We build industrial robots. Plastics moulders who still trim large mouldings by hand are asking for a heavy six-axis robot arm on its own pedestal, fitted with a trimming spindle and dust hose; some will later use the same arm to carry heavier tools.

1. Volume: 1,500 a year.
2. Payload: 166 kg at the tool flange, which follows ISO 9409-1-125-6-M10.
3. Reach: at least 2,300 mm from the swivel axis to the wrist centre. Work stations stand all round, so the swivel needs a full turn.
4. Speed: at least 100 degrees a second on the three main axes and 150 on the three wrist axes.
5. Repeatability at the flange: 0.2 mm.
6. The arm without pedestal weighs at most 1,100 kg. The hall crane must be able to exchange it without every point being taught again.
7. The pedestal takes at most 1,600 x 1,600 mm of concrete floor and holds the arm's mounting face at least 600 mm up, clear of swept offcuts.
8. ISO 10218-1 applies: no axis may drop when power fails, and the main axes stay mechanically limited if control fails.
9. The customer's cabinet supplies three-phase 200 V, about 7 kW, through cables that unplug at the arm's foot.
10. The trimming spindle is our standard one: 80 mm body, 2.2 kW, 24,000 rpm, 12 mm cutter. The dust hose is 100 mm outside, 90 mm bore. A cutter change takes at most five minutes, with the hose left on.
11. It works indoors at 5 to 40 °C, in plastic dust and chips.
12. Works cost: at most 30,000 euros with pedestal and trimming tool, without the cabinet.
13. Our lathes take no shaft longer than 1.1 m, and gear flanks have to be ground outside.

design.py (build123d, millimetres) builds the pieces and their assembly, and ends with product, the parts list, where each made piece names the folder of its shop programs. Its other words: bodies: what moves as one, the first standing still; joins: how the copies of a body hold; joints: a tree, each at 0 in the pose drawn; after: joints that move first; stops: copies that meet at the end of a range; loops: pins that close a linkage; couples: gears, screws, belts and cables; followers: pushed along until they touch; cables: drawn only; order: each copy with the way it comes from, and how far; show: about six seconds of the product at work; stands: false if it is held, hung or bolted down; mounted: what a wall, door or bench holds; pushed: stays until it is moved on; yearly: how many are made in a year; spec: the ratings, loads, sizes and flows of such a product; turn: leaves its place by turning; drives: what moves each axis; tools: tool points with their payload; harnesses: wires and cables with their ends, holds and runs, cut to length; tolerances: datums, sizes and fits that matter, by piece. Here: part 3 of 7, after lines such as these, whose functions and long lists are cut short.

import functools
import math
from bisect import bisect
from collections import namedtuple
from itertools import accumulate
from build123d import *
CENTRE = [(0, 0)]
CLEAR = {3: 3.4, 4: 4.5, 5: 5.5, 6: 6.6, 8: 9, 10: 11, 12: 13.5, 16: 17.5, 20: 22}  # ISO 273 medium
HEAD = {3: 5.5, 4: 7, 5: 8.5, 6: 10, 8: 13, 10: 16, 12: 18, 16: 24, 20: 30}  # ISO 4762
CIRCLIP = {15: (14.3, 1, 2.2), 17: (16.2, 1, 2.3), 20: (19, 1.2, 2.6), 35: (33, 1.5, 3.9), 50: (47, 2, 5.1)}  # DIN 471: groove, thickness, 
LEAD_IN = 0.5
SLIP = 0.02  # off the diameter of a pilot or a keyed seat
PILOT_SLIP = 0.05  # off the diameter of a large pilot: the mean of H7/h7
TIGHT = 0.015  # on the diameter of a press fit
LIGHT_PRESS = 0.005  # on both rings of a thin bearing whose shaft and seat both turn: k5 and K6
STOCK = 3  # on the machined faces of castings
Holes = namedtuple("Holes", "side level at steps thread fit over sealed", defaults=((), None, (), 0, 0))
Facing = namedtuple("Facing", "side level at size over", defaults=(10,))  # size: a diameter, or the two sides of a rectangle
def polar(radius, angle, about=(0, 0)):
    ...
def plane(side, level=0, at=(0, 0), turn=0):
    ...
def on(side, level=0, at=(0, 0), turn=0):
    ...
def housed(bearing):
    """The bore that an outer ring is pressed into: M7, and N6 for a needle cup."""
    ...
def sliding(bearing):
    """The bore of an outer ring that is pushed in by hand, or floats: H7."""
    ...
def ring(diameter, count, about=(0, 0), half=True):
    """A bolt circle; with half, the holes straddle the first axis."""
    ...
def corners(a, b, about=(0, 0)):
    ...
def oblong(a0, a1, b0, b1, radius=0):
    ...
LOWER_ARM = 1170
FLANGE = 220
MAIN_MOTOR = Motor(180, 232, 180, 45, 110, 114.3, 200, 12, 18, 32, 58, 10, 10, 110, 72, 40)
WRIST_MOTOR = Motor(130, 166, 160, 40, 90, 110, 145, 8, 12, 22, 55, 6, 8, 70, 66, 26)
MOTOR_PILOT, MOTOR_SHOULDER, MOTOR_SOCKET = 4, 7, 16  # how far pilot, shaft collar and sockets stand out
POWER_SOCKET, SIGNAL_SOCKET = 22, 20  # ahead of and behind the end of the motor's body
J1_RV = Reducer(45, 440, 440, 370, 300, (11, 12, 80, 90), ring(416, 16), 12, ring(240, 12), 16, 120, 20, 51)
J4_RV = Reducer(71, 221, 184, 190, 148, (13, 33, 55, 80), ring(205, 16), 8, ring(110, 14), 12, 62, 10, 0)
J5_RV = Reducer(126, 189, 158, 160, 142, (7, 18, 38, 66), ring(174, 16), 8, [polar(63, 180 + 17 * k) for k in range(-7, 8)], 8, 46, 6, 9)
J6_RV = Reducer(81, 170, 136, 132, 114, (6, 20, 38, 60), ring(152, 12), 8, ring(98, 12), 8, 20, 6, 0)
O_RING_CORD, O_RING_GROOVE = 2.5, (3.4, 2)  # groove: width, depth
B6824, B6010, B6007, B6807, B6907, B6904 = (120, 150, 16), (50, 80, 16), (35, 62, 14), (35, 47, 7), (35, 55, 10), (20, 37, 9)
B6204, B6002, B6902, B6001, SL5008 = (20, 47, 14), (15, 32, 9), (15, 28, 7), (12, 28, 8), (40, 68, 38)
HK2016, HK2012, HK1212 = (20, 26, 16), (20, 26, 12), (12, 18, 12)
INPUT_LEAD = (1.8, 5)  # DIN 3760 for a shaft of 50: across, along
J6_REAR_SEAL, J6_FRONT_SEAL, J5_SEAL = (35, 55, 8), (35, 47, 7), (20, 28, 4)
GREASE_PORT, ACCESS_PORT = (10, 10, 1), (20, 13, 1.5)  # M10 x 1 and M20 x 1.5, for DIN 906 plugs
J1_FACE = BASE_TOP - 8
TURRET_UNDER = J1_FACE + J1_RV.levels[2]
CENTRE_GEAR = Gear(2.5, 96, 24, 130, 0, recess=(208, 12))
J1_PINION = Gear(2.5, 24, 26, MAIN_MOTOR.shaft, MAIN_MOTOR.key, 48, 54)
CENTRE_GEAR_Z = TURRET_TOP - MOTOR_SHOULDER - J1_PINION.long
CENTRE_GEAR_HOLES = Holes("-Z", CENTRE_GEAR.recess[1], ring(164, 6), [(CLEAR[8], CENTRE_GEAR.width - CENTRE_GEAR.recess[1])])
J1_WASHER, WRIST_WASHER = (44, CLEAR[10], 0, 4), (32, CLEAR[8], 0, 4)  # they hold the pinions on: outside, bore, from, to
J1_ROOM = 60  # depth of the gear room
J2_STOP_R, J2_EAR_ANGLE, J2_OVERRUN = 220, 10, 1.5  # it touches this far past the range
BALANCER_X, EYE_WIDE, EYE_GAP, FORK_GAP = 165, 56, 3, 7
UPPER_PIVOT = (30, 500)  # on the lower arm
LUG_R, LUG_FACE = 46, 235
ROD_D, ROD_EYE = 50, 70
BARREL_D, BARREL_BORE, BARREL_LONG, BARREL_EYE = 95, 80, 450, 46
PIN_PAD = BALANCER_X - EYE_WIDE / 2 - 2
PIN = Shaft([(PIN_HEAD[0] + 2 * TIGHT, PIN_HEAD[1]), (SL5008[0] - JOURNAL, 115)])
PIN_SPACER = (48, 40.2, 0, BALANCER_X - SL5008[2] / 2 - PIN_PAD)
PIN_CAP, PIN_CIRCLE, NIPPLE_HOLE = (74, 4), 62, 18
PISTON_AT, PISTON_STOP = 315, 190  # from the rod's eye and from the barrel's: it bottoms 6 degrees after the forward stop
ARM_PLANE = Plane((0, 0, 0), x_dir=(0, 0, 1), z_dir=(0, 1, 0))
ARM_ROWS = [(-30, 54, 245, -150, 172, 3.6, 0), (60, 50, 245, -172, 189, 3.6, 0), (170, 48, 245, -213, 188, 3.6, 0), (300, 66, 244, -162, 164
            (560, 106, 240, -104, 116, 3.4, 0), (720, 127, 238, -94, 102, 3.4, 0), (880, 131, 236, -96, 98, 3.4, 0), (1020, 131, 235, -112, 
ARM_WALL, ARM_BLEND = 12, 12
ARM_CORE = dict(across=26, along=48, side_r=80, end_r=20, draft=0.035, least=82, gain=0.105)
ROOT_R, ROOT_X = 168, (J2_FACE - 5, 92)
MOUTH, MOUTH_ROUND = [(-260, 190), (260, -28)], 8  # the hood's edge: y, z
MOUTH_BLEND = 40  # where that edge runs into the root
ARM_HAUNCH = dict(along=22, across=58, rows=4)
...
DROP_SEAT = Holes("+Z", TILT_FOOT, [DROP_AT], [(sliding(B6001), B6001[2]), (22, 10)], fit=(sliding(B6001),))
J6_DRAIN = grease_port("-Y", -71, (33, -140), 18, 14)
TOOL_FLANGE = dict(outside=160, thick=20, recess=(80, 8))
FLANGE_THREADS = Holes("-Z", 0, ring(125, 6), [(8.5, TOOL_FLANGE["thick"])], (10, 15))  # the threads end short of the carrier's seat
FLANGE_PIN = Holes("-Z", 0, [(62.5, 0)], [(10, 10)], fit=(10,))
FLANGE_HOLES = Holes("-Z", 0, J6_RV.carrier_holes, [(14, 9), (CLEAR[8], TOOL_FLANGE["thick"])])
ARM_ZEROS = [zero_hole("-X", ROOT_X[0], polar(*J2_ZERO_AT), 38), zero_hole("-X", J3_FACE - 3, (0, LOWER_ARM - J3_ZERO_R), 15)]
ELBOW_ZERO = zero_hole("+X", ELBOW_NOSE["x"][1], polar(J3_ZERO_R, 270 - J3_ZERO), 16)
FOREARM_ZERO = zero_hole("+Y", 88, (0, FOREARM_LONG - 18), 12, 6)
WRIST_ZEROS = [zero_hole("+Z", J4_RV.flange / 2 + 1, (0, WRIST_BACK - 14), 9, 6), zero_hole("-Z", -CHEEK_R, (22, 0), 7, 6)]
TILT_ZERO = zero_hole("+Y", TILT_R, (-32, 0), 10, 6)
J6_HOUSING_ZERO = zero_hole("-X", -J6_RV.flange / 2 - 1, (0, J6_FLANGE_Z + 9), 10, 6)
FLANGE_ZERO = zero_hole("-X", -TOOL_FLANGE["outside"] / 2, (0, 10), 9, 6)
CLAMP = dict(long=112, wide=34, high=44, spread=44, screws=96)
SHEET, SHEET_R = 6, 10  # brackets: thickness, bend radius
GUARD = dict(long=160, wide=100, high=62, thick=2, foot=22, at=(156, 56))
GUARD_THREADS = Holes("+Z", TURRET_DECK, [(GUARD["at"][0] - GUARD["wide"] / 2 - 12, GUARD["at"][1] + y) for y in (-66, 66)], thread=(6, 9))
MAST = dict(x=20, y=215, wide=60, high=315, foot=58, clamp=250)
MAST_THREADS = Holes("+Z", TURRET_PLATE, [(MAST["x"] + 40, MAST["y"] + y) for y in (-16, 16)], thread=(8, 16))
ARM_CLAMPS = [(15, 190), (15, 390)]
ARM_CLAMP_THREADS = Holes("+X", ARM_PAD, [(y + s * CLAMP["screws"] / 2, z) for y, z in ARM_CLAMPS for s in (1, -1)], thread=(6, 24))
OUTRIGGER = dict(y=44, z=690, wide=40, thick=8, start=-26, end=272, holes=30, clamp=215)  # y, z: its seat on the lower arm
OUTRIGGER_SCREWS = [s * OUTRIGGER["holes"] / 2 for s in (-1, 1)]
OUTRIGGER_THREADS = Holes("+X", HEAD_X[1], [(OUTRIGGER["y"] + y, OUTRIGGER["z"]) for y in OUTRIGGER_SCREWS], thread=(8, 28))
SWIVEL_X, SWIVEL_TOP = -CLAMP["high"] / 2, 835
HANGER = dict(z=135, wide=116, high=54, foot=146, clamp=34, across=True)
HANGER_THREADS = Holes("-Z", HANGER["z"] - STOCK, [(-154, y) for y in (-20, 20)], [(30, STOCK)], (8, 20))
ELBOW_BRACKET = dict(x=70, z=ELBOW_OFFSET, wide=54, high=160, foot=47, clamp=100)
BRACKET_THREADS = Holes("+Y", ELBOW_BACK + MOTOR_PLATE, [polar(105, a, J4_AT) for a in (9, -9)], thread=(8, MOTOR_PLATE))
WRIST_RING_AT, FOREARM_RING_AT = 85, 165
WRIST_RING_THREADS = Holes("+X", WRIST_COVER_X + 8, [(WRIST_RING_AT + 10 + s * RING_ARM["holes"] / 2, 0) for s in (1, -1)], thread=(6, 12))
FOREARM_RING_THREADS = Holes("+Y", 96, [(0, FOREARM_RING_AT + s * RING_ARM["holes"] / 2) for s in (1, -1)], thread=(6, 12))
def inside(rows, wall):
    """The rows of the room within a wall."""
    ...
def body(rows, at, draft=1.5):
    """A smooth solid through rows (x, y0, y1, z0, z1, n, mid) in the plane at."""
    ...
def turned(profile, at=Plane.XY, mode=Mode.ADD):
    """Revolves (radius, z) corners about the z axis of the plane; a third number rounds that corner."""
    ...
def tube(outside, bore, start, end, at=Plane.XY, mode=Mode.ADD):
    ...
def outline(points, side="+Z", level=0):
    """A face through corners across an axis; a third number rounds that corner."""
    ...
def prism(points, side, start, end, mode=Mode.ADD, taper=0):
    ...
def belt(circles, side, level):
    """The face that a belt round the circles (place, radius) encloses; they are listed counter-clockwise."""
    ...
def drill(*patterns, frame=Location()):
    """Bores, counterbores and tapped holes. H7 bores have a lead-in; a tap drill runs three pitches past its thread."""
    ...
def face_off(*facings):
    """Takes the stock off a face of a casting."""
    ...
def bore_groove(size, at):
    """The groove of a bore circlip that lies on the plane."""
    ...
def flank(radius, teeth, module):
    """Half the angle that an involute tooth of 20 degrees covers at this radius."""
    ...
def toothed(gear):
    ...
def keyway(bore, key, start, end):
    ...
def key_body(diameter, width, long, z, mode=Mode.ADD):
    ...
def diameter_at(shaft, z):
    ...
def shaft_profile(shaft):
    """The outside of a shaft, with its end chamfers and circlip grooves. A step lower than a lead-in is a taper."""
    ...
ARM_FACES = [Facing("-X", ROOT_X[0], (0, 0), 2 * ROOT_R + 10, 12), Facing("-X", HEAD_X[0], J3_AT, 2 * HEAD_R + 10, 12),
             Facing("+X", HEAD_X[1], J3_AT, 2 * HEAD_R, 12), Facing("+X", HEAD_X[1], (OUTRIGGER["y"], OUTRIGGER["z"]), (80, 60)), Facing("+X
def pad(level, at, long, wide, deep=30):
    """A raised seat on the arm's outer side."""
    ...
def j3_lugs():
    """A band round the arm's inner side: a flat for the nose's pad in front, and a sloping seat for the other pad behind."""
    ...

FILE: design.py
@functools.cache
def lower_arm_skin():
    with BuildPart() as opening:
        prism([*MOUTH, (260, -100), (-260, -100)], "+X", ROOT_X[1] - 4, 300)
        fillet(opening.faces().sort_by(Axis.X)[0].edges().sort_by(Axis.Z)[-1], MOUTH_BLEND)
    with BuildPart() as arm:
        add(body(ARM_ROWS, ARM_PLANE))
        add(opening.part, mode=Mode.SUBTRACT)
        fillet([edge for edge in arm.edges(Select.NEW) if edge.center().X > ROOT_X[1]], MOUTH_ROUND)
        turned([(0, ROOT_X[0] - STOCK), (ROOT_R, ROOT_X[0] - STOCK), (ROOT_R - 2, 70, 22), (ROOT_R - 36, ROOT_X[1], 20), (0, ROOT_X[1])], plane("+X"))
        turned([(0, HEAD_X[0] - STOCK), (HEAD_R, HEAD_X[0] - STOCK), (HEAD_R - 3, 205, 70), (HEAD_R - 24, HEAD_X[1] + STOCK), (0, HEAD_X[1] + STOCK)], plane("+X", 0, J3_AT))
        fillet(arm.edges(Select.NEW), ARM_BLEND)
        extrude(belt([(J2_STOP.at[0], EAR_R), (polar(100, J2_EAR_ANGLE + 8), 62)], "+X", EAR_X[0]), EAR_X[1] - EAR_X[0], dir=(1, 0, 0))
        turned([(0, 215), (52, 215), (42, ARM_PAD + STOCK), (0, ARM_PAD + STOCK)], plane("+X", 0, UPPER_PIVOT))
        turned([(0, ROOT_X[1] - 8), (12, ROOT_X[1] - 8), (11, ROOT_X[1]), (0, ROOT_X[1])], plane("+X", 0, ROOT_COVER_THREADS.at[0]))
        turned([(0, -20), (14, -20), (10, 0), (0, 0)], plane("+Y", ARM_CLIP_THREAD.level, ARM_CLIP_THREAD.at[0]))
        for at in ARM_CLAMPS:
            pad(ARM_PAD, at, 124, 46)
        pad(HEAD_X[1], (OUTRIGGER["y"], OUTRIGGER["z"]), 64, 48, 20)
        add(j3_lugs())
    return arm.part


def arm_core_section(z, x0, x1, y0, y1):
    across, along, side_r, end_r, draft, least, gain = ARM_CORE.values()
    less = gain * (x1 - x0 - least)
    x, y = (x1 - x0) / 2 - less, (y1 - y0) / 2
    side = [(x - across, -y, end_r), (x, along - y, side_r), (x + draft * (y - along), 0), (x, y - along, side_r), (x - across, y, end_r)]
    return Pos((x0 + x1) / 2, (y0 + y1) / 2) * outline(mirrored(side), "+Z", z)


def arm_haunch(side):
    """side: -1 at the front wall, 1 at the back."""
    along, across, rows = ARM_HAUNCH.values()
    wedge = [(-across, -2 * side * along), (2 * across, side * along), (-across, side * along)]
    *full, last = [Pos(ROOT_X[1], back if side > 0 else front) * outline(wedge, "+Z", z) for z, _, _, front, back, *_ in inside(ARM_ROWS, ARM_WALL)[:rows]]
    with BuildPart() as haunch:
        loft([*full, Pos(0, side * along) * last], ruled=True)
    return haunch.part


@functools.cache
def lower_arm_room():
    """The hollow that the balancer swings in; it opens into the well of the head."""
    pivot = plane("+X", 0, UPPER_PIVOT)
    with BuildPart() as room:
        loft([arm_core_section(*row[:5]) for row in inside(ARM_ROWS, ARM_WALL)], ruled=True)
        prism(oblong(-260, 260, -60, 230), "+X", 0, ROOT_X[1], Mode.SUBTRACT)
        add([arm_haunch(side) for side in (-1, 1)], mode=Mode.SUBTRACT)
        tube(2 * HEAD_R, 0, 0, HEAD_FLOOR + STOCK + 2, plane("+X", 0, J3_AT), Mode.SUBTRACT)
        prism(oblong(-200, 200, LOWER_ARM - 85, LOWER_ARM), "+X", 0, 300, Mode.SUBTRACT)
        turned([(0, 80), (48, 80), (38, BALANCER_X - EYE_WIDE / 2 - EYE_GAP), (0, BALANCER_X - EYE_WIDE / 2 - EYE_GAP)], pivot, Mode.SUBTRACT)
        tube(PIN_SPACER[0], 0, 80, PIN_PAD + STOCK, pivot, Mode.SUBTRACT)
        turned([(0, BALANCER_X + EYE_WIDE / 2 + EYE_GAP), (38, BALANCER_X + EYE_WIDE / 2 + EYE_GAP), (48, 250), (0, 250)], pivot, Mode.SUBTRACT)
        turned([(0, HEAD_FLOOR + STOCK), (HEAD_WELL - 8, HEAD_FLOOR + STOCK), (HEAD_WELL - 3, HEAD_FLOOR + STOCK + 5), (HEAD_WELL, HEAD_X[1] + 10), (0, HEAD_X[1] + 10)], plane("+X", 0, J3_AT))
        with BuildSketch(Plane.YZ.offset(ROOT_X[1])):
            SlotArc(Edge.make_three_point_arc(*[J2_CARRIER_HOLES.at[k] for k in (0, 6, -1)]), ROOT_GROOVE[0])
        extrude(amount=-ROOT_GROOVE[1])
    return room.part


@functools.cache
def lower_arm_casting():
    with BuildPart() as arm:
        add(lower_arm_skin())
        add(lower_arm_room(), mode=Mode.SUBTRACT)
    return arm.part


def make_lower_arm():
    with BuildPart() as arm:
        add(lower_arm_casting())
        face_off(*ARM_FACES)
        drill(ROOT_SEAT, HEAD_SEAT, J2_CARRIER_HOLES, J3_CARRIER_HOLES, ROOT_COVER_THREADS, HEAD_COVER_THREADS)
        drill(J2_ACCESS, J3_ACCESS, KNOCK_OUT, CAP_RECESS, UPPER_PIN_BORE, UPPER_CAP_THREADS, ARM_CLAMP_THREADS, OUTRIGGER_THREADS, ARM_CLIP_THREAD, J2_STOP, *ARM_ZEROS)
        drill(RAISE_PAD_THREADS, frame=RAISED)
    return arm.part


def round_cover(diameter, thick, holes, hole=COVER_HOLE):
    with BuildPart() as cover:
        with BuildSketch():
            Circle(diameter / 2)
            with Locations(*holes):
                Circle(hole / 2, mode=Mode.SUBTRACT)
        extrude(amount=thick)
    return cover.part


def make_shoulder_cover():
    with BuildPart() as cover:
        prism(ROOT_COVER, "+Z", 0, COVER_THICK)
        drill(Holes("+Z", COVER_THICK, ROOT_COVER_THREADS.at, [(COVER_HOLE, COVER_THICK)]), Holes("+Z", COVER_THICK, [COVER_PLUG_AT], [(COVER_PLUG[0], COVER_THICK)]))
    return cover.part


def make_cover_plug():
    hole, head, barb = COVER_PLUG[0] / 2 - 0.1, COVER_PLUG[1] / 2, -COVER_THICK - 0.1
    with BuildPart() as plug:
        turned([(0, 1.8), (hole - 0.8, 1.8), (hole - 0.8, -3.7), (hole - 0.2, -3.7), (hole + 0.45, barb), (hole, barb), (hole, 0), (head, 0), (head, 3, 2), (0, 3)])
    return plug.part


def make_elbow_cover():
    return round_cover(HEAD_COVER, COVER_THICK, [(y, z - LOWER_ARM) for y, z in HEAD_COVER_THREADS.at])


def make_pin_cap():
    with BuildPart() as cap:
        add(round_cover(*PIN_CAP, ring(PIN_CIRCLE, 6), CLEAR[5]))
        drill(Holes("+Z", PIN_CAP[1], CENTRE, [(NIPPLE_HOLE, PIN_CAP[1])]))
    return cap.part


# The grease way ends under the groove of the bearing's inner ring; a puller takes the nipple's thread.
PIN_FEED = Holes("-Z", 0, CENTRE, [(9, LUG_FACE - BALANCER_X + 2)], (GREASE_PORT[0], 16, GREASE_PORT[2]))
PIN_OUTLET = Holes("+X", SL5008[0] / 2, [(0, LUG_FACE - BALANCER_X)], [(4, SL5008[0] / 2)])


def make_balancer_pin():
    with BuildPart() as pin:
        add(shaft(PIN))
        drill(PIN_FEED, PIN_OUTLET)
    return pin.part


def eye_seat():
    """The bearing lies between a shoulder and a circlip."""
    drill(Holes("+X", EYE_WIDE / 2, CENTRE, [(housed(SL5008), (EYE_WIDE + SL5008[2]) / 2), (SL5008[1] - 6, EYE_WIDE)]))
    bore_groove(SL5008[1], plane("+X", SL5008[2] / 2))


def make_balancer_barrel():
    """Nitrogen spring; z runs from the upper eye toward the rod."""
    with BuildPart() as barrel:
        turned([(0, 30), (22, 30), (24, 58), (BARREL_D / 2, 80, 6), (BARREL_D / 2, BARREL_LONG, 3), (ROD_D / 2 + 0.03, BARREL_LONG), (ROD_D / 2 + 0.03, BARREL_LONG - 35), (BARREL_BORE / 2, BARREL_LONG - 35), (BARREL_BORE / 2, PISTON_STOP),
                (30, PISTON_STOP), (30, PISTON_STOP - 10), (BARREL_BORE / 2, PISTON_STOP - 10), (BARREL_BORE / 2, 95), (0, 95)])
        tube(2 * BARREL_EYE, 0, -EYE_WIDE / 2, EYE_WIDE / 2, plane("+X"))
        eye_seat()
        tube(14, 0, BARREL_LONG, BARREL_LONG + 6, plane("+Z", 0, (0, -38)))  # charging valve
    return barrel.part


def make_balancer_rod():
    with BuildPart() as rod:
        turned([(0, 40), (18, 40), (18, ROD_EYE + 4), (ROD_D / 2, ROD_EYE + 4), (ROD_D / 2, PISTON_AT), (BARREL_BORE / 2 - 0.03, PISTON_AT), (BARREL_BORE / 2 - 0.03, PISTON_AT + 20), (0, PISTON_AT + 20)])
    return rod.part


def make_balancer_eye():
    with BuildPart() as eye:
        turned([(0, -EYE_WIDE / 2), (ROD_EYE, -EYE_WIDE / 2, 5), (ROD_EYE, EYE_WIDE / 2, 5), (0, EYE_WIDE / 2)], plane("+X"))
        eye_seat()
        tube(EYE_WIDE - 2, 0, 50, ROD_EYE + 4)
        tube(36, 0, 40, ROD_EYE + 4, mode=Mode.SUBTRACT)
    return eye.part


# ---------------------------------------------------------------- elbow housing, motor plate, forearm
ELBOW_FACES = [Facing("+X", ELBOW_X[1], (0, 0), 2 * HEAD_R + 10), Facing("-X", J3_MOTOR_X, (0, 0), (186, 186), 8), Facing("-Y", ELBOW_FRONT, J4_AT, 2 * ROOT_FLANGE_R + 1), Facing("+Y", ELBOW_BACK, (-55, 255), (360, 360), 14)]


def gear_lobe(at):
    """It reaches from the barrel over a motor's idler and pinion."""
    front = GEAR_FLOOR - ELBOW_WALL
    with BuildPart() as lobe:
        extrude(belt([(J4_AT, BARREL_R - 6), (at, LOBE_R)], "+Y", front), ELBOW_BACK + STOCK - front, dir=(0, 1, 0))
        fillet(lobe.faces().sort_by(Axis.Y)[0].edges(), ELBOW_WALL)
    return lobe.part


def nose_boss():
    """Its sloping underside carries the pad of the stop."""
    front, heel, top, corner = (NOSE_BOSS[k] for k in ("front", "heel", "top", "corner"))
    seat = Plane(FOLDED * on("+Y", FOLD_PAD_THREADS.level))
    low, high = [Axis((0, y, 0), (0, 0, 1)).intersect(seat).Z for y in (front, heel)]
    with BuildPart() as boss:
        prism([(front, top, corner), (front, low, corner), (heel, high, corner), (heel, top, corner)], "+X", *NOSE_BOSS["x"])
        fillet(boss.faces().sort_by(Axis.X)[-1].edges(), NOSE_BOSS["edge"])
    return boss.part


def elbow_nose():
    """The plate ahead of the J3 drum."""
    (x0, x1), (z0, z1), front, corner = (ELBOW_NOSE[k] for k in ("x", "z", "front", "corner"))
    with BuildPart() as nose:
        prism([(20, z0 + 8, corner), (-60, z1, corner), (front, z1, corner), (front, z0, corner)], "+X", x0, x1)
        for k, radius in zip((0, -1), ELBOW_NOSE["edges"]):
            fillet(nose.faces().sort_by(Axis.X)[k].edges(), radius)
        add(nose_boss())
        fillet(nose.edges(Select.NEW), NOSE_BOSS["root"])
        prism(NOSE_POCKET, "+X", x0, x1 - ELBOW_WALL - 2, Mode.SUBTRACT)
    return nose.part


@functools.cache
def elbow_skin():
    front, back = ELBOW_FRONT - STOCK, ELBOW_BACK + STOCK
    with BuildPart() as elbow:
        turned([(0, front), (ROOT_FLANGE_R, front), (ROOT_FLANGE_R, ELBOW_FRONT + 30, 8), (WAIST_R, ELBOW_FRONT + 54, 30), (WAIST_R, 10, 120), (BARREL_R, 60, 80), (BARREL_R, back), (0, back)], plane("+Y", 0, J4_AT, 225))
        add([gear_lobe(at) for at in PINION_ROOMS.at])
        prism(corners(*[size + 2 for size in ELBOW_FACES[1].size]), "+X", -BARREL_R, J3_MOTOR_X - STOCK, Mode.SUBTRACT)  # room for the J3 motor
        turned([(0, ELBOW_X[0] - STOCK), (HEAD_R - 18, ELBOW_X[0] - STOCK, 14), (HEAD_R - 2, 45, 40), (HEAD_R, ELBOW_X[1] + STOCK), (0, ELBOW_X[1] + STOCK)], plane("+X"))
        tube(144, 0, J3_MOTOR_X - STOCK, ELBOW_X[0], plane("+X"))
        for at in J3_MOTOR_THREADS.at:
            extrude(belt([((0, 0), 30), (at, 18)], "+X", J3_MOTOR_X - STOCK), ELBOW_X[0] - J3_MOTOR_X + STOCK, dir=(1, 0, 0))
        for at in HOOD_THREADS.at:
            turned([(0, WAIST_R - 10), (14, WAIST_R - 10), (11, HOOD["x"]), (0, HOOD["x"])], plane("+X", 0, at))
        add(elbow_nose())
    return elbow.part


def elbow_room():
    """The barrel is hollow above the J3 drum; behind the wall of the J4 bearing lies the gear room."""
    inner, floor = WAIST_R - ELBOW_WALL, GEAR_FLOOR + STOCK
    with BuildPart() as room:
        turned([(0, ELBOW_FRONT - 40), (inner + 1, ELBOW_FRONT - 40), (inner, 46), (inner - 12, 58), (32, 58), (32, floor), (88, floor), (91, ELBOW_BACK + 40), (0, ELBOW_BACK + 40)], plane("+Y", 0, J4_AT, 45))
        turned([(0, ELBOW_X[0]), (HEAD_R - 26, ELBOW_X[0]), (HEAD_R - 17, ELBOW_X[0] + 6), (HEAD_R, 40), (HEAD_R + 1, WAIST_R), (0, WAIST_R)], plane("+X"), Mode.SUBTRACT)
        for k, holes in enumerate((IDLER_ROOMS, PINION_ROOMS), 1):
            r = holes.steps[0][0] / 2 - STOCK
            for at in holes.at:
                turned([(0, floor + k / 2), (r - 1, floor + k / 2), (r, ELBOW_BACK + 40 - k), (0, ELBOW_BACK + 40 - k)], plane("+Y", 0, at))
    return room.part


def elbow_well():
    with BuildPart() as room:
        turned([(0, 17 + STOCK), (122, 17 + STOCK), (124, J3_FLANGE_X + STOCK), (144, J3_FLANGE_X + STOCK), (148, ELBOW_X[1] + 40), (0, ELBOW_X[1] + 40)], plane("+X"))
    return room.part


@functools.cache
def elbow_housing_casting():
    with BuildPart() as elbow:
        add(elbow_skin())
        add([elbow_room(), elbow_well()], mode=Mode.SUBTRACT)
    return elbow.part

def make_elbow_housing():
    with BuildPart() as elbow:
        add(elbow_housing_casting())
        face_off(*ELBOW_FACES)
        drill(J3_SEAT, J3_CASE_THREADS, J3_MOTOR_SEAT, J3_MOTOR_THREADS, J3_PORTS, NOSE_THREADS, HOOD_THREADS)
        drill(FOLD_PAD_THREADS, frame=FOLDED)
        drill(FOREARM_SEAT, FOREARM_THREADS, WHEEL_ROOM, PINION_ROOMS, IDLER_ROOMS, IDLER_SEATS, PLATE_THREADS, PLATE_PINS, ELBOW_ZERO)
        bore_groove(B6010[1], plane("+Y", J4_BEARING_Y, J4_AT))
    return elbow.part


PLATE_FACES = [Facing("-Y", ELBOW_BACK, (-55, 255), (360, 360)), *[Facing("+Y", y, at, (MOTOR_PAD + 6, MOTOR_PAD + 6), 6) for y, at in WRIST_MOTORS.values()]]


@functools.cache
def motor_plate_skin():
    with BuildPart() as plate:
        loft([belt([(J4_AT, BARREL_R - less), *[(at, LOBE_R - less) for at in PINION_ROOMS.at]], "+Y", y) for y, less in ((ELBOW_BACK - STOCK, 0), (ELBOW_BACK + MOTOR_PLATE, 1))], ruled=True)
        for y, (x, z) in WRIST_MOTORS.values():
            half = MOTOR_PAD / 2 + 1
            prism(oblong(x - half, x + half, z - half, z + half, 24), "+Y", ELBOW_BACK - STOCK, y + STOCK, taper=1.5)
    return plate.part


def motor_plate_room():
    with BuildPart() as room:
        for joint, (y, at) in WRIST_MOTORS.items():
            tube(48 if joint == "J5" else PINION_WAY, 0, ELBOW_BACK - 25, y + 25, plane("+Y", 0, at))
        y = WRIST_MOTORS["J5"][0]
        turned([(0, ELBOW_BACK + 24), (48, ELBOW_BACK + 24, 10), (48, y + 25), (0, y + 25)], plane("+Y", 0, J4_AT))
    return room.part


@functools.cache
def motor_plate_casting():
    with BuildPart() as plate:
        add(motor_plate_skin())
        add(motor_plate_room(), mode=Mode.SUBTRACT)
    return plate.part


def make_motor_plate():
    with BuildPart() as plate:
        add(motor_plate_casting())
        face_off(*PLATE_FACES)
        drill(PLATE_BEARING, *PLATE_SEATS, *PLATE_MOTOR_THREADS, PLATE_HOLES, LOBE_HOLES, PLATE_PIN_HOLES, IDLER_RESTS, GEAR_PORTS, BRACKET_THREADS)
    return plate.part


HOOD_SHOULDER = HOOD["z"][1] - HOOD["bend"] - 8  # behind the roof, the side ends clear of the bend
HOOD_CLIP_HOLES = Holes("+X", HOOD["x"] + HOOD["thick"], [(-40, 298), (40, 298)], [(COVER_HOLE, HOOD["thick"])])


def make_elbow_hood():
    x, (front, back), (low, top), (reach, end), t, bend, corner = HOOD.values()
    with BuildPart() as hood:
        prism([(x, HOOD_SHOULDER), (x + t, HOOD_SHOULDER), (x + t, top + t, bend + t), (reach, top + t), (reach, top), (x, top, bend)], "+Y", front, end)
        prism([(front, low, corner), (back, low, corner), (back, HOOD_SHOULDER, 2 * corner), (front, HOOD_SHOULDER)], "+X", x, x + t)
        drill(HOOD_CLIP_HOLES, HOOD_CLIP_HOLES._replace(at=HOOD_THREADS.at))
    return hood.part


FOREARM_SPIGOT = (FOREARM_SEAT.steps[0][0] - PILOT_SLIP, 6)
FOREARM_FACES = [Facing("-Z", -FOREARM_SPIGOT[1], (0, 0), 2 * ROOT_FLANGE_R + 10), Facing("+Z", J4_SEAT.level, (0, 0), 190), Facing("+Y", FOREARM_RING_THREADS.level, (0, FOREARM_RING_AT), (60, 80))]


def forearm_skin():
    low, top = -FOREARM_SPIGOT[1] - STOCK, FOREARM_SKIN[-1][1]
    with BuildPart() as forearm:
        with BuildSketch(Plane.XZ):
            with BuildLine():
                Polyline(FOREARM_SKIN[-1], (0, top), (0, low), (89, low), (90, -STOCK), (ROOT_FLANGE_R, -STOCK), (ROOT_FLANGE_R, FOREARM_FLANGE + STOCK), FOREARM_SKIN[0])
                Spline(*FOREARM_SKIN)
            make_face()
        revolve(axis=Axis.Z)
        prism(oblong(-22, 22, FOREARM_RING_AT - 34, FOREARM_RING_AT + 34, 12), "+Y", 72, FOREARM_RING_THREADS.level + STOCK, taper=8)
        prism([(*p, 5) for p in corners(22, 22, FOREARM_ZERO.at[0])], "+Y", 76, FOREARM_ZERO.level, taper=8)
    return forearm.part


def forearm_room():
    with BuildPart() as room:
        turned([(0, -70), (72, -70), (72, 50), *[(r - FOREARM_WALL, z) for r, z in FOREARM_SKIN[2:5]], (66, FOREARM_LONG - 42, 16), (27, FOREARM_LONG - 40), (27, FOREARM_LONG + 70), (0, FOREARM_LONG + 70)])
    return room.part


def make_forearm():
    radius, long = FOREARM_SPIGOT[0] / 2, FOREARM_SPIGOT[1]
    with BuildPart() as forearm:
        add(forearm_skin())
        add(forearm_room(), mode=Mode.SUBTRACT)
        face_off(*FOREARM_FACES)
        turned([(radius, 0), (radius, LEAD_IN - long), (radius - LEAD_IN, -long), (ROOT_FLANGE_R + 5, -long), (ROOT_FLANGE_R + 5, 0)], mode=Mode.SUBTRACT)
        tube(2 * ROOT_FLANGE_R + 10, WASHER_FACE, FOREARM_FLANGE, FOREARM_FLANGE + STOCK, mode=Mode.SUBTRACT)
        drill(FOREARM_HOLES, J4_SEAT, J4_CARRIER_THREADS, FOREARM_RING_THREADS, FOREARM_ZERO)
    return forearm.part


# ---------------------------------------------------------------- gears and shafts
def spur_gear(gear):
    long = gear.long or gear.width
    with BuildPart() as wheel:
        extrude(toothed(gear), gear.width)
        if gear.hub:
            tube(gear.hub, 0, gear.width, long)
        turned([(0, 0), *gear_bore(gear), (0, long)], mode=Mode.SUBTRACT)
        if gear.key:
            keyway(gear.bore, gear.key, 0, long)
    return wheel.part


def gear_bore(gear):
    long, r, start = gear.long or gear.width, gear.bore / 2, gear.recess[1] if gear.recess else 0
    recess = [(gear.recess[0] / 2, 0), (gear.recess[0] / 2, start)] if gear.recess else []
    return [*recess, (r + LEAD_IN, start), (r, start + LEAD_IN), (r, long - LEAD_IN), (r + LEAD_IN, long)]


def shaft(sizes):
    with BuildPart() as part:
        turned([(sizes.bore / 2, 0), *shaft_profile(sizes), (sizes.bore / 2, sizes.steps[-1][1])])
        for width, long, z in sizes.keys:
            key_body(diameter_at(sizes, z), width, long, z, Mode.SUBTRACT)
    return part.part


def make_centre_gear():
    with BuildPart() as wheel:
        add(spur_gear(CENTRE_GEAR))
        drill(CENTRE_GEAR_HOLES)
    return wheel.part


def make_j1_pinion():
    return spur_gear(J1_PINION)


def make_wrist_pinion():
    return spur_gear(WRIST_PINION)


def make_j1_end_plate():
    return make_round(*J1_WASHER)


def make_wrist_end_plate():
    return make_round(*WRIST_WASHER)


def make_j4_gear():
    return spur_gear(J4_WHEEL)


def make_j6_gear():
    return spur_gear(J6_WHEEL)


def make_j4_motor_idler():
    return spur_gear(J4_IDLER)


def make_j6_motor_idler():
    return spur_gear(J6_IDLER)


def make_j6_tube_gear():
    return spur_gear(J6_TUBE_GEAR)


def make_j6_lay_gear():
    return spur_gear(J6_LAY_GEAR)


def make_j5_shaft_gear():
    return spur_gear(J5_SHAFT_GEAR)


def make_j5_lay_gear():
    return spur_gear(J5_LAY_GEAR)


def make_idler_gear():
    return spur_gear(IDLER)


def make_j6_input_gear():
    return spur_gear(DROP_GEAR)


def make_j4_drive_tube():
    return shaft(J4_TUBE)


def both_ends(half, long):
    return half + [(r, long - z) for r, z in half[::-1]]


def hollow_shaft(sizes, inside):
    with BuildPart() as part:
        add(shaft(sizes))
        turned([(0, 0), *inside, (0, inside[-1][1])], mode=Mode.SUBTRACT)
    return part.part


STEADY_AT, STEADY_WAY = STEADY_DEEP - HK2016[2], HK2016[1] / 2 + 0.2
J6_TUBE_IN = both_ends([(J5_SEAL[1] / 2 + LEAD_IN, 0), (J5_SEAL[1] / 2, LEAD_IN), (J5_SEAL[1] / 2, J5_SEAL[2]), (STEADY_WAY, J5_SEAL[2]), (STEADY_WAY, STEADY_AT - 1),
                        (housed(HK2016) / 2, STEADY_AT), (housed(HK2016) / 2, STEADY_DEEP), (J6_TUBE.bore / 2, STEADY_DEEP)], J6_TUBE.steps[-1][1])


def make_j6_drive_tube():
    return hollow_shaft(J6_TUBE, J6_TUBE_IN)


def make_j5_drive_shaft():
    return shaft(J5_SHAFT)


def make_lay_shaft():
    return shaft(LAY_SHAFT)


def make_cross_shaft():
    return shaft(CROSS_SHAFT)


def bearing_seat(bearing, bore, deep, press=TIGHT):
    r = (bearing[1] - press) / 2
    return [(r + LEAD_IN, 0), (r, LEAD_IN), (r, deep), (bore / 2, deep)]


# The lay shaft runs in needles behind its mitre gear, and is located by a ball bearing at the far end, whose fits leave 4 to 18 microns of its C3 play.
LAY_TUBE_LONG, LAY_BEARING_AT = LAY_TUBE.steps[-1][1], LAY_SHAFT_END + LAY_SHAFT.steps[1][1] - LAY_TUBE_END
LAY_TUBE_IN = bearing_seat(HK2012, LAY_TUBE.bore, HK2012[2] + LEAD_IN) + [(r, LAY_TUBE_LONG - z) for r, z in bearing_seat(B6902, LAY_TUBE.bore, LAY_TUBE_LONG - LAY_BEARING_AT, LIGHT_PRESS)[::-1]]


def make_lay_tube():
    with BuildPart() as part:
        add(hollow_shaft(LAY_TUBE, LAY_TUBE_IN))
        bore_groove(B6902[1], plane("+Z", LAY_BEARING_AT + B6902[2]))
    return part.part


def make_drop_shaft():
    start = DROP_SHAFT.steps[2][1]
    with BuildPart() as pinion:
        add(shaft(DROP_SHAFT))
        tube(60, 30, start, start + DROP_GEAR.width, mode=Mode.SUBTRACT)
        extrude(Pos(0, 0, start) * toothed(DROP_GEAR), DROP_GEAR.width)
    return pinion.part


CARTRIDGE_LONG = CARTRIDGE["back"] - CARTRIDGE["front"]
CARTRIDGE_STEP, CARTRIDGE_R = CARTRIDGE_LONG - CARTRIDGE["seat"], (CARTRIDGE["collar"] - SLIP) / 2
CARTRIDGE_NOSE, CARTRIDGE_WAIST = (CARTRIDGE["nose"] - SLIP) / 2, CARTRIDGE["waist"] / 2
CARTRIDGE_OUT = [(CARTRIDGE_NOSE - 1, 0), (CARTRIDGE_NOSE, 2), (CARTRIDGE_NOSE, CARTRIDGE["seat"]), (CARTRIDGE_WAIST, CARTRIDGE["seat"] + 4), (CARTRIDGE_WAIST, CARTRIDGE_STEP),
                 (CARTRIDGE_R - LEAD_IN, CARTRIDGE_STEP), (CARTRIDGE_R, CARTRIDGE_STEP + LEAD_IN), (CARTRIDGE_R, CARTRIDGE_LONG)]
CARTRIDGE_IN = both_ends(bearing_seat(B6907, CARTRIDGE["bore"], B6907[2]), CARTRIDGE_LONG)


def make_pinion_cartridge():
    with BuildPart() as sleeve:
        turned(CARTRIDGE_OUT + CARTRIDGE_IN[::-1])
    return sleeve.part


def make_cartridge_retainer():
    with BuildPart() as plate:
        with BuildSketch():
            Circle(CARTRIDGE["collar"] / 2)
            SlotCenterToCenter(RETAINER["screws"], RETAINER["ear"], rotation=90)
            Circle(CARTRIDGE["bore"] / 2, mode=Mode.SUBTRACT)
            with Locations(*ring(RETAINER["screws"], 2)):
                Circle(CLEAR[6] / 2, mode=Mode.SUBTRACT)
        extrude(amount=RETAINER["thick"])
    return plate.part


def make_mitre_gear(gear):
    """The apex is the origin; the teeth stand at 45 degrees, the hub lies along +z."""
    cone, virtual = gear.module * gear.teeth / math.sqrt(2), gear.teeth * math.sqrt(2)
    heights = [h * gear.module for h in (-1.25, -0.6, 0, 0.5, 1)]
    rim = [polar(cone * (cone + h) / (cone - h), 360 * k / gear.teeth + s * math.sqrt(2) * flank(cone + h, virtual, gear.module)) for k in range(gear.teeth) for s in (-1, 1) for h in heights[::-s]]
    toe, slant = cone - gear.face, lambda along, up: ((along + up) / math.sqrt(2), (along - up) / math.sqrt(2))
    back, bore = slant(cone, -2.4 * gear.module), (gear.bore - TIGHT) / 2
    with BuildPart() as wheel:
        loft([outline([(x * f, y * f) for x, y in rim], "+Z", cone * f) for f in (0.3, 1.4)], ruled=True)
        turned([(bore, slant(toe, -gear.module)[1]), slant(toe, -gear.module), slant(toe, 2 * gear.module), slant(cone, 2 * gear.module), back, (gear.hub / 2, back[1]), (gear.hub / 2, gear.back), (bore, gear.back)], mode=Mode.INTERSECT)
        keyway(gear.bore, gear.key, 0, gear.back)
    return wheel.part


def make_coupling():
    with BuildPart() as sleeve:
        tube(COUPLING["outside"], J5_SHAFT.steps[0][0], 0, COUPLING["long"])
        tube(WRIST_MOTOR.shaft, 0, COUPLING["step"], COUPLING["long"], mode=Mode.SUBTRACT)
        keyway(WRIST_MOTOR.shaft, WRIST_MOTOR.key, 0, COUPLING["long"])
    return sleeve.part


# ---------------------------------------------------------------- wrist
WRIST_FACES = [Facing("+Y", WRIST_BACK, (0, 0), J4_RV.flange + 12), Facing("-X", CHEEK_X[0], (0, 0), 2 * CHEEK_R + 10), Facing("+X", WRIST_COVER_X, (0, 0), 2 * NOSE_R + 10),
               Facing("+X", WRIST_RING_THREADS.level, (WRIST_RING_AT + 10, 0), (70, 44))]


@functools.cache
def wrist_skin():
    rim, front = J4_RV.flange / 2 + 1, WRIST_BACK - WRIST_FLANGE
    with BuildPart() as wrist:
        add(body(WRIST_ROWS, WRIST_PLANE))
        turned([(0, front), (rim, front, 3), (rim, WRIST_BACK + STOCK), (0, WRIST_BACK + STOCK)], plane("+Y"))
        fillet(wrist.edges(Select.NEW), 3)
        turned([(0, CHEEK_X[0] - STOCK - 8), (CHEEK_R, CHEEK_X[0] - STOCK - 8), (CHEEK_R, CHEEK_X[1], 6), (NOSE_R, CHEEK_X[1] + 1, NECK_BLEND + 1), (NOSE_R, WRIST_COVER_X + STOCK + 8), (0, WRIST_COVER_X + STOCK + 8)], plane("+X"))
        fillet(wrist.edges(Select.NEW), NECK_BLEND)
        face_off(*[f._replace(level=f.level + s * STOCK) for f, s in zip(WRIST_FACES[1:3], (-1, 1))])
        prism(oblong(WRIST_RING_AT - 20, WRIST_RING_AT + 40, -16, 16, 10), "+X", 92, WRIST_RING_THREADS.level + STOCK, taper=5)
        turned([(0, -22), (16, -22), (14, 0, 2), (0, 0)], plane(*WRIST_PORTS[1][:2], WRIST_PORTS[1].at[0]))
    return wrist.part


def wrist_room():
    with BuildPart() as room:
        turned([(0, 0), (33.5, 0), (33.5, NECK_END + 2), (NECK_CORE / 2, NECK_END + 8), (NECK_CORE / 2, WRIST_BACK), (0, WRIST_BACK)], plane("+Y", 0, LAY_AT))
        turned([(0, WRIST_BACK - 24), (91.5, WRIST_BACK - 24), (92, WRIST_BACK + 40), (0, WRIST_BACK + 40)], plane("+Y"))
        turned([(0, CARTRIDGE["back"] + STOCK), (62, CARTRIDGE["back"] + STOCK, 10), (84, 288, 20), (85, WRIST_BACK), (0, WRIST_BACK)], plane("+Y"))
        tube(70, 0, 24, WRIST_COVER_X + 40, plane("+X"))
        loft([Face(Wire.make_circle(r, plane("+Y", y, (x, 0), 90))) for y, x, r in WRIST_HOLLOW], ruled=True)
    return room.part


@functools.cache
def wrist_body_casting():
    with BuildPart() as wrist:
        add(wrist_skin())
        add(wrist_room(), mode=Mode.SUBTRACT)
    return wrist.part


def make_wrist_body():
    with BuildPart() as wrist:
        add(wrist_body_casting())
        face_off(*WRIST_FACES)
        drill(WRIST_SEAT, CARTRIDGE_SEAT, NOSE_SEAT, RETAINER_ROOMS, RETAINER_THREADS, J4_CASE_THREADS)
        drill(CHEEK_SEAT, BEVEL_ROOM, J5_CARRIER_HOLES, J5_PIN_HOLES, WRIST_COVER_THREADS, WRIST_RING_THREADS, *WRIST_PORTS, *WRIST_ZEROS)
    return wrist.part


def cover_outside(cover):
    r = (cover.spigot - SLIP) / 2
    boss = [(COVER_BOSS / 2 - 1, -cover.boss), (COVER_BOSS / 2, 1 - cover.boss), (COVER_BOSS / 2, -COVER_SPIGOT)] if cover.boss > COVER_SPIGOT else []
    return [*boss, (r - LEAD_IN, -COVER_SPIGOT), (r, LEAD_IN - COVER_SPIGOT), (r, 0), (cover.outside / 2, 0), (cover.outside / 2, COVER_PLATE - 2), (cover.outside / 2 - 2, COVER_PLATE)]


def cover_seat(cover):
    return Holes("-Z", -cover.boss, CENTRE, [(sliding(B6002), cover.seat), (25, cover.seat + 1)], fit=(sliding(B6002),))


def cover_holes(cover):
    return Holes("+Z", COVER_PLATE, cover.holes, [(10, 5), (CLEAR[5], COVER_PLATE)])


def gear_cover(cover, *ports):
    with BuildPart() as part:
        turned([(0, -cover.boss), *cover_outside(cover), (0, COVER_PLATE)])
        drill(cover_seat(cover), cover_holes(cover), *ports)
    return part.part


def make_wrist_cover():
    return gear_cover(WRIST_COVER, COVER_PORT)


def make_tilt_cover():
    return gear_cover(TILT_COVER)


TILT_FACES = [Facing("-X", TILT_COVER_X, (0, 0), 96), Facing("-Z", TILT_FOOT, (-20, 0), (210, 160))]


@functools.cache
def tilt_skin():
    with BuildPart() as housing:
        turned([(0, TILT_COVER_X - STOCK), (42, TILT_COVER_X - STOCK), (46, -92, 12), (TILT_R - 2, TILT_BACK + 6, 26), (TILT_R, 0, 5), (0, 0)], plane("+X"))
        loft([belt([((0, 0), neck), (DROP_AT, lobe)], "+Z", z) for z, neck, lobe in ((TILT_FOOT - STOCK, J6_NECK, J6_LOBE), (-104, 58, 32), (-97, 50, 28))], ruled=True)
        loft([outline(oblong(back, -1, -wide, wide, round_), "+Z", z) for z, back, wide, round_ in TILT_WAIST], ruled=True)
        turned([(0, -106), (31.5, -106), (30.5, -30), (23, -20), (0, -20)], plane("+Z", 0, DROP_AT))
        turned([(0, -12), (16, -12), (14, 0, 2), (0, 0)], plane(*TILT_PORTS[1][:2], TILT_PORTS[1].at[0]))
    return housing.part


def tilt_room():
    with BuildPart() as room:
        turned([(0, TILT_COVER_X - 40), (24, TILT_COVER_X - 40), (24, -49), (76, -49, 4), (77, J5_FLANGE_X + STOCK), (92, J5_FLANGE_X + STOCK, 3), (93, 40), (0, 40)], plane("+X"))
    return room.part


@functools.cache
def tilt_housing_casting():
    with BuildPart() as housing:
        add(tilt_skin())
        add(tilt_room(), mode=Mode.SUBTRACT)
    return housing.part


def make_tilt_housing():
    with BuildPart() as housing:
        add(tilt_housing_casting())
        face_off(*TILT_FACES)
        drill(J5_SEAT, J5_CASE_THREADS, CROSS_ROOM, TILT_COVER_THREADS, DROP_ROOMS, DROP_BORE, J6_HOUSING_THREADS, IDLER_PIN_HOLE, TILT_DOWEL_HOLE, *TILT_PORTS, TILT_ZERO)
    return housing.part


J6_HOUSING_FACES = [Facing("+Z", TILT_FOOT, (-15, 0), (210, 180)), Facing("-Z", J6_FLANGE_Z, (0, 0), J6_RV.flange + 12)]
J6_WAIST = TILT_FOOT - 21


@functools.cache
def j6_housing_casting():
    with BuildPart() as housing:
        turned([(0, TILT_FOOT + STOCK), (J6_NECK - 2, TILT_FOOT + STOCK), (J6_RV.flange / 2 + 1, J6_WAIST), (J6_RV.flange / 2, J6_FLANGE_Z - STOCK), (63, J6_FLANGE_Z - STOCK),
                (61, TILT_FOOT - J6_FLOOR - STOCK, 4), (0, TILT_FOOT - J6_FLOOR - STOCK)])
        loft([belt([((0, 0), J6_NECK - 3 - d), (DROP_AT, J6_LOBE + 1 - d)], "+Z", z) for z, d in ((J6_WAIST, 0), (TILT_FOOT + STOCK, 1))], ruled=True)
    return housing.part


def make_j6_housing():
    with BuildPart() as housing:
        add(j6_housing_casting())
        face_off(*J6_HOUSING_FACES)
        drill(J6_SEAT, J6_CASE_THREADS, J6_HOUSING_HOLES, *J6_PIN_HOLES, DROP_SEAT, J6_DRAIN, J6_HOUSING_ZERO)
    return housing.part


FLANGE_R, FLANGE_THICK = TOOL_FLANGE["outside"] / 2, TOOL_FLANGE["thick"]
FLANGE_OUT = [(FLANGE_R - 1, 0), (FLANGE_R, 1), (FLANGE_R, FLANGE_THICK - 1), (FLANGE_R - 1, FLANGE_THICK)]
FLANGE_RECESSES = [Holes("-Z", 0, CENTRE, [TOOL_FLANGE["recess"]], fit=TOOL_FLANGE["recess"][:1]), Holes("+Z", FLANGE_THICK, CENTRE, [(J6_RV.carrier, FLANGE_THICK - FLANGE - J6_FACE)], fit=(J6_RV.carrier,))]


def make_tool_flange():
    with BuildPart() as flange:
        turned([(0, 0), *FLANGE_OUT, (0, FLANGE_THICK)])
        drill(*FLANGE_RECESSES, FLANGE_THREADS, FLANGE_PIN, FLANGE_HOLES, FLANGE_ZERO)
    return flange.part


# ---------------------------------------------------------------- servo motors
def make_motor_stator(motor):
    """Flange, stator and brake housing, with the power socket."""
    half, stack_end = motor.square / 2, -motor.flange - 24 - motor.stack
    with BuildPart() as stator:
        prism(corners(motor.square, motor.square), "+Z", -motor.body, 0)
        tube(motor.corner, 0, -motor.body, 0, mode=Mode.INTERSECT)
        for at in ring(motor.circle + 16, 4):
            tube(HEAD[motor.screw] + 22, 0, -motor.body, -motor.flange, plane("+Z", 0, at), Mode.SUBTRACT)
        for z in (-motor.flange - 10, stack_end):
            extrude(outline(corners(motor.corner, motor.corner), "+Z", z) - outline(corners(motor.square - 3, motor.square - 3), "+Z", z), 2, mode=Mode.SUBTRACT)
        tube(motor.pilot - SLIP, 0, 0, MOTOR_PILOT)
        tube(motor.socket, 0, half - 2, half + MOTOR_SOCKET, plane("+X", 0, (0, POWER_SOCKET - motor.body)))
        journal, gap = motor.shaft / 2 + 3.03, motor.rotor / 2 + 0.6
        turned([(0, MOTOR_PILOT), (journal, MOTOR_PILOT), (journal, -motor.flange - 11.95), (gap, -motor.flange - 11.95), (gap, stack_end + 11.95), (journal, stack_end + 11.95), (journal, stack_end),
                (motor.cap_d / 2 - 5, stack_end), (motor.cap_d / 2 - 5, -motor.body), (0, -motor.body)], mode=Mode.SUBTRACT)
        drill(Holes("+Z", 0, ring(motor.circle, 4), [(CLEAR[motor.screw], motor.flange)]))
    return stator.part

def make_motor_rotor(motor):
    journal, front, r = motor.shaft / 2 + 3, -motor.flange - 12, motor.shaft / 2
    with BuildPart() as rotor:
        turned([(0, motor.reach), (r - 1, motor.reach), (r, motor.reach - 1), (r, MOTOR_SHOULDER), (journal, MOTOR_SHOULDER), (journal, front), (motor.rotor / 2, front), (motor.rotor / 2, front - motor.stack),
                (journal, front - motor.stack), (journal, 4 - motor.body), (5, 4 - motor.body), (5, -motor.body - 14), (24, -motor.body - 14), (24, -motor.body - 16), (0, -motor.body - 16)])
        key_body(motor.shaft, motor.key, 40, motor.reach - 24)
        drill(Holes("+Z", motor.reach, CENTRE, thread=(motor.end_screw, 24)))
    return rotor.part


def make_motor_brake(motor):
    top, bore, r = -motor.flange - 24 - motor.stack, motor.shaft / 2 + 3.5, motor.cap_d / 2 - 6
    with BuildPart() as brake:
        turned([(bore, top), (r, top), (r, top - 28), (r - 8, top - 28), (r - 8, top - 36), (r, top - 36), (r, top - 44), (bore, top - 44)])
    return brake.part


def make_motor_encoder(motor):
    r, end = motor.cap_d / 2, -motor.body - motor.cap
    with BuildPart() as cap:
        turned([(r - 7, -motor.body), (r, -motor.body), (r - 2, end, 6), (0, end), (0, end + 20), (r - 7, end + 20)])
        tube(16, 0, r - 4, r + MOTOR_SOCKET, plane("+X", 0, (0, -motor.body - SIGNAL_SOCKET)))
    return cap.part


# ---------------------------------------------------------------- cycloidal reducers; cranks, lobes and pins stay undrawn
def ball_rows(rv):
    return [-rv.levels[0] - 8 - rv.ball / 2, -rv.levels[3] + 4 + rv.ball / 2]


def o_ring_z(rv):
    return -rv.levels[2] - 5


def make_reducer_case(rv):
    nose, front, back, end = (-z for z in rv.levels)
    pilot, bore, groove, (wide, deep) = (rv.back - PILOT_SLIP) / 2, rv.carrier / 2 + 1, o_ring_z(rv), O_RING_GROOVE
    with BuildPart() as case:
        turned([(bore, nose - 6), (bore + 4, nose - 6), (bore + 4, nose), ((rv.front - PILOT_SLIP) / 2 - 1, nose), ((rv.front - PILOT_SLIP) / 2, nose - 0.9), ((rv.front - PILOT_SLIP) / 2, front), (rv.flange / 2, front), (rv.flange / 2, back), (pilot, back),
                (pilot, groove + wide / 2), (pilot - deep, groove + wide / 2), (pilot - deep, groove - wide / 2), (pilot, groove - wide / 2), (pilot, end + 1), (pilot - 1, end), (bore, end)])
        for z in ball_rows(rv):
            add(Pos(0, 0, z) * make_main_bearing(rv), mode=Mode.SUBTRACT)
        drill(Holes("+Z", front, rv.case_holes, [(CLEAR[rv.case_screw], front - back)]))
        if rv.sunk:
            reach = rv.flange / 2 - math.hypot(*rv.case_holes[0])
            drill(Holes("+Z", front, rv.case_holes, [(2 * reach + (3 if reach > 10 else -1), rv.sunk)], over=2))
    return case.part


def make_main_bearing(rv, play=0):
    """One row of the reducer's pair of angular contact bearings."""
    r, half = rv.carrier / 2 + 0.5, rv.ball / 2 + play
    with BuildPart() as row:
        turned([(r - half, 0), (r, -half), (r + half, 0), (r, half)])
    return row.part


def make_reducer_carrier(rv, through=False):
    """Output flange, two cycloidal discs and the hold flange."""
    r, long, bore = (rv.carrier - PILOT_SLIP) / 2, rv.levels[3], rv.bore / 2 + 0.03
    middle, disc = sum(ball_rows(rv)) / 2, long / 8
    with BuildPart() as carrier:
        turned([(bore, 0), (r - 1, 0), (r, -1), (r, -long), (bore, -long), (bore, middle - 4.05), (bore + 5, middle - 4.05), (bore + 5, middle + 4.05), (bore, middle + 4.05)])
        for z in ball_rows(rv):
            add(Pos(0, 0, z) * make_main_bearing(rv, 0.04), mode=Mode.SUBTRACT)
        for k in (-1, 0, 1):
            tube(rv.carrier + 2, rv.carrier - 6, middle + k * disc - 0.5, middle + k * disc + 0.5, mode=Mode.SUBTRACT)
        if through:
            drill(Holes("-Z", -long, rv.carrier_holes, [(HEAD[rv.carrier_screw] + 2, J4_SUNK), (CLEAR[rv.carrier_screw], long)]))
        else:
            drill(Holes("+Z", 0, rv.carrier_holes, thread=(rv.carrier_screw, 2 * rv.carrier_screw + 2)))
    return carrier.part


def make_j5_reducer_carrier():
    with BuildPart() as carrier:
        add(make_reducer_carrier(J5_RV))
        drill(J5_PIN_HOLES._replace(side="+Z", level=0))
    return carrier.part


def input_shaft(rv, front, back, bore=0):
    """The input's journal in the carrier, with the sun gear drawn plain."""
    middle = sum(ball_rows(rv)) / 2
    tube(rv.bore, bore, back, front)
    tube(rv.bore + 8, bore, middle - 4, middle + 4)


def make_j1_reducer_input():
    flange = J1_FACE - CENTRE_GEAR_Z
    with BuildPart() as sun:
        input_shaft(J1_RV, -10, J1_FACE - TURRET_UNDER - J1_ROOM - B6824[2], 104)
        tube(184, 104, flange, flange + 14)
        tube(CENTRE_GEAR.bore - SLIP, 104, J1_FACE - TURRET_UNDER - J1_ROOM, flange)
        drill(Holes("-Z", flange, CENTRE_GEAR_HOLES.at, thread=(8, 14)))
    return sun.part


def make_input_gear(rv, motor_face):
    """For J2 and J3: it sits on the motor's shaft, and its back end leads the input seal's lip on."""
    back, tip = MOTOR_SHOULDER - motor_face, MAIN_MOTOR.reach - motor_face
    with BuildPart() as sun:
        input_shaft(rv, tip + 42, back, CLEAR[MAIN_MOTOR.end_screw])
        turned([(rv.bore / 2 - INPUT_LEAD[0], back), (rv.bore / 2, back), (rv.bore / 2, back + INPUT_LEAD[1])], mode=Mode.SUBTRACT)
        tube(MAIN_MOTOR.shaft, 0, back, tip + 1, mode=Mode.SUBTRACT)
        keyway(MAIN_MOTOR.shaft, MAIN_MOTOR.key, back, tip)
    return sun.part


def make_j4_reducer_input():
    end = -J4_RV.levels[3]
    with BuildPart() as sun:
        input_shaft(J4_RV, -4, end, 42)
        tube(J4_TUBE.steps[-1][0], 0, -41, 0, mode=Mode.SUBTRACT)
        tube(B6807[1], 0, end, end + J6_FRONT_SEAT, mode=Mode.SUBTRACT)
        bore_groove(B6807[1], plane("-Z", end + J6_FRONT_SEAT - B6807[2]))
        keyway(J4_TUBE.steps[-1][0], 6, -41, 0)
    return sun.part


J5_STUB = LAY_AT[0] - J5_BEVEL.back - SHIM - J5_FACE  # the shoulder behind the mitre gear


def make_j5_reducer_input():
    bore = CROSS_SHAFT.steps[3][0] + 2
    with BuildPart() as sun:
        input_shaft(J5_RV, J5_STUB, -60, bore)
        tube(J5_BEVEL.bore, bore, J5_STUB, J5_STUB + 20)
        key_body(J5_BEVEL.bore, J5_BEVEL.key, 16, J5_STUB + 10, Mode.SUBTRACT)
    return sun.part


J6_STUB = J6_FACE - TILT_FOOT - 1  # the shoulder under the input gear


def make_j6_reducer_input():
    clip = J6_STUB - DROP_GEAR.width
    with BuildPart() as sun:
        input_shaft(J6_RV, -6, J6_STUB)
        tube(DROP_GEAR.bore + TIGHT, 0, clip - 3, J6_STUB)
        tube(20, CIRCLIP[DROP_GEAR.bore][0], clip - 1.05, clip + 0.05, mode=Mode.SUBTRACT)
        key_body(DROP_GEAR.bore, DROP_GEAR.key, 12, J6_STUB - 7)
    return sun.part


# ---------------------------------------------------------------- brackets, clamps and hose holders
def angle_bracket(sizes, foot_holes):
    """The foot lies on z = 0 along +x; the upright stands on x = 0."""
    with BuildPart() as bracket:
        prism([(0, 0, SHEET + SHEET_R), (sizes["foot"], 0), (sizes["foot"], SHEET), (SHEET, SHEET, SHEET_R), (SHEET, sizes["high"]), (0, sizes["high"])], "+Y", -sizes["wide"] / 2, sizes["wide"] / 2)
        drill(Holes("+Z", SHEET, foot_holes, [(CLEAR[8], SHEET)]), bracket_threads(sizes))
    return bracket.part


def bracket_threads(sizes):
    return Holes("+X", SHEET, ring(CLAMP["screws"], 2, (0, sizes["clamp"]), half=not sizes.get("across")), thread=(6, SHEET))


MAST_FEET = [(x - MAST["x"], y - MAST["y"]) for x, y in MAST_THREADS.at]
BRACKET_FEET = [(x - ELBOW_BRACKET["x"], ELBOW_BRACKET["z"] - z) for x, z in BRACKET_THREADS.at]
HANGER_FEET = [(SWIVEL_X - x, y) for x, y in HANGER_THREADS.at]


def make_base_bracket():
    return angle_bracket(HANGER, HANGER_FEET)


def make_turret_bracket():
    return angle_bracket(MAST, MAST_FEET)


def make_elbow_bracket():
    return angle_bracket(ELBOW_BRACKET, BRACKET_FEET)


OUTRIGGER_TAPS = Holes("+Z", OUTRIGGER["thick"], [(OUTRIGGER["clamp"] + s * CLAMP["screws"] / 2, 0) for s in (0, 1, -1)], thread=(6, OUTRIGGER["thick"]))  # for a clip and a clamp


def make_arm_bracket():
    with BuildPart() as bracket:
        prism(oblong(OUTRIGGER["start"], OUTRIGGER["end"], -OUTRIGGER["wide"] / 2, OUTRIGGER["wide"] / 2, 8), "+Z", 0, OUTRIGGER["thick"])
        drill(Holes("+Z", OUTRIGGER["thick"], [(y, 0) for y in OUTRIGGER_SCREWS], [(CLEAR[8], OUTRIGGER["thick"])]), OUTRIGGER_TAPS)
    return bracket.part


GUARD_FEET = [(x - GUARD["at"][0], y - GUARD["at"][1]) for x, y in GUARD_THREADS.at]
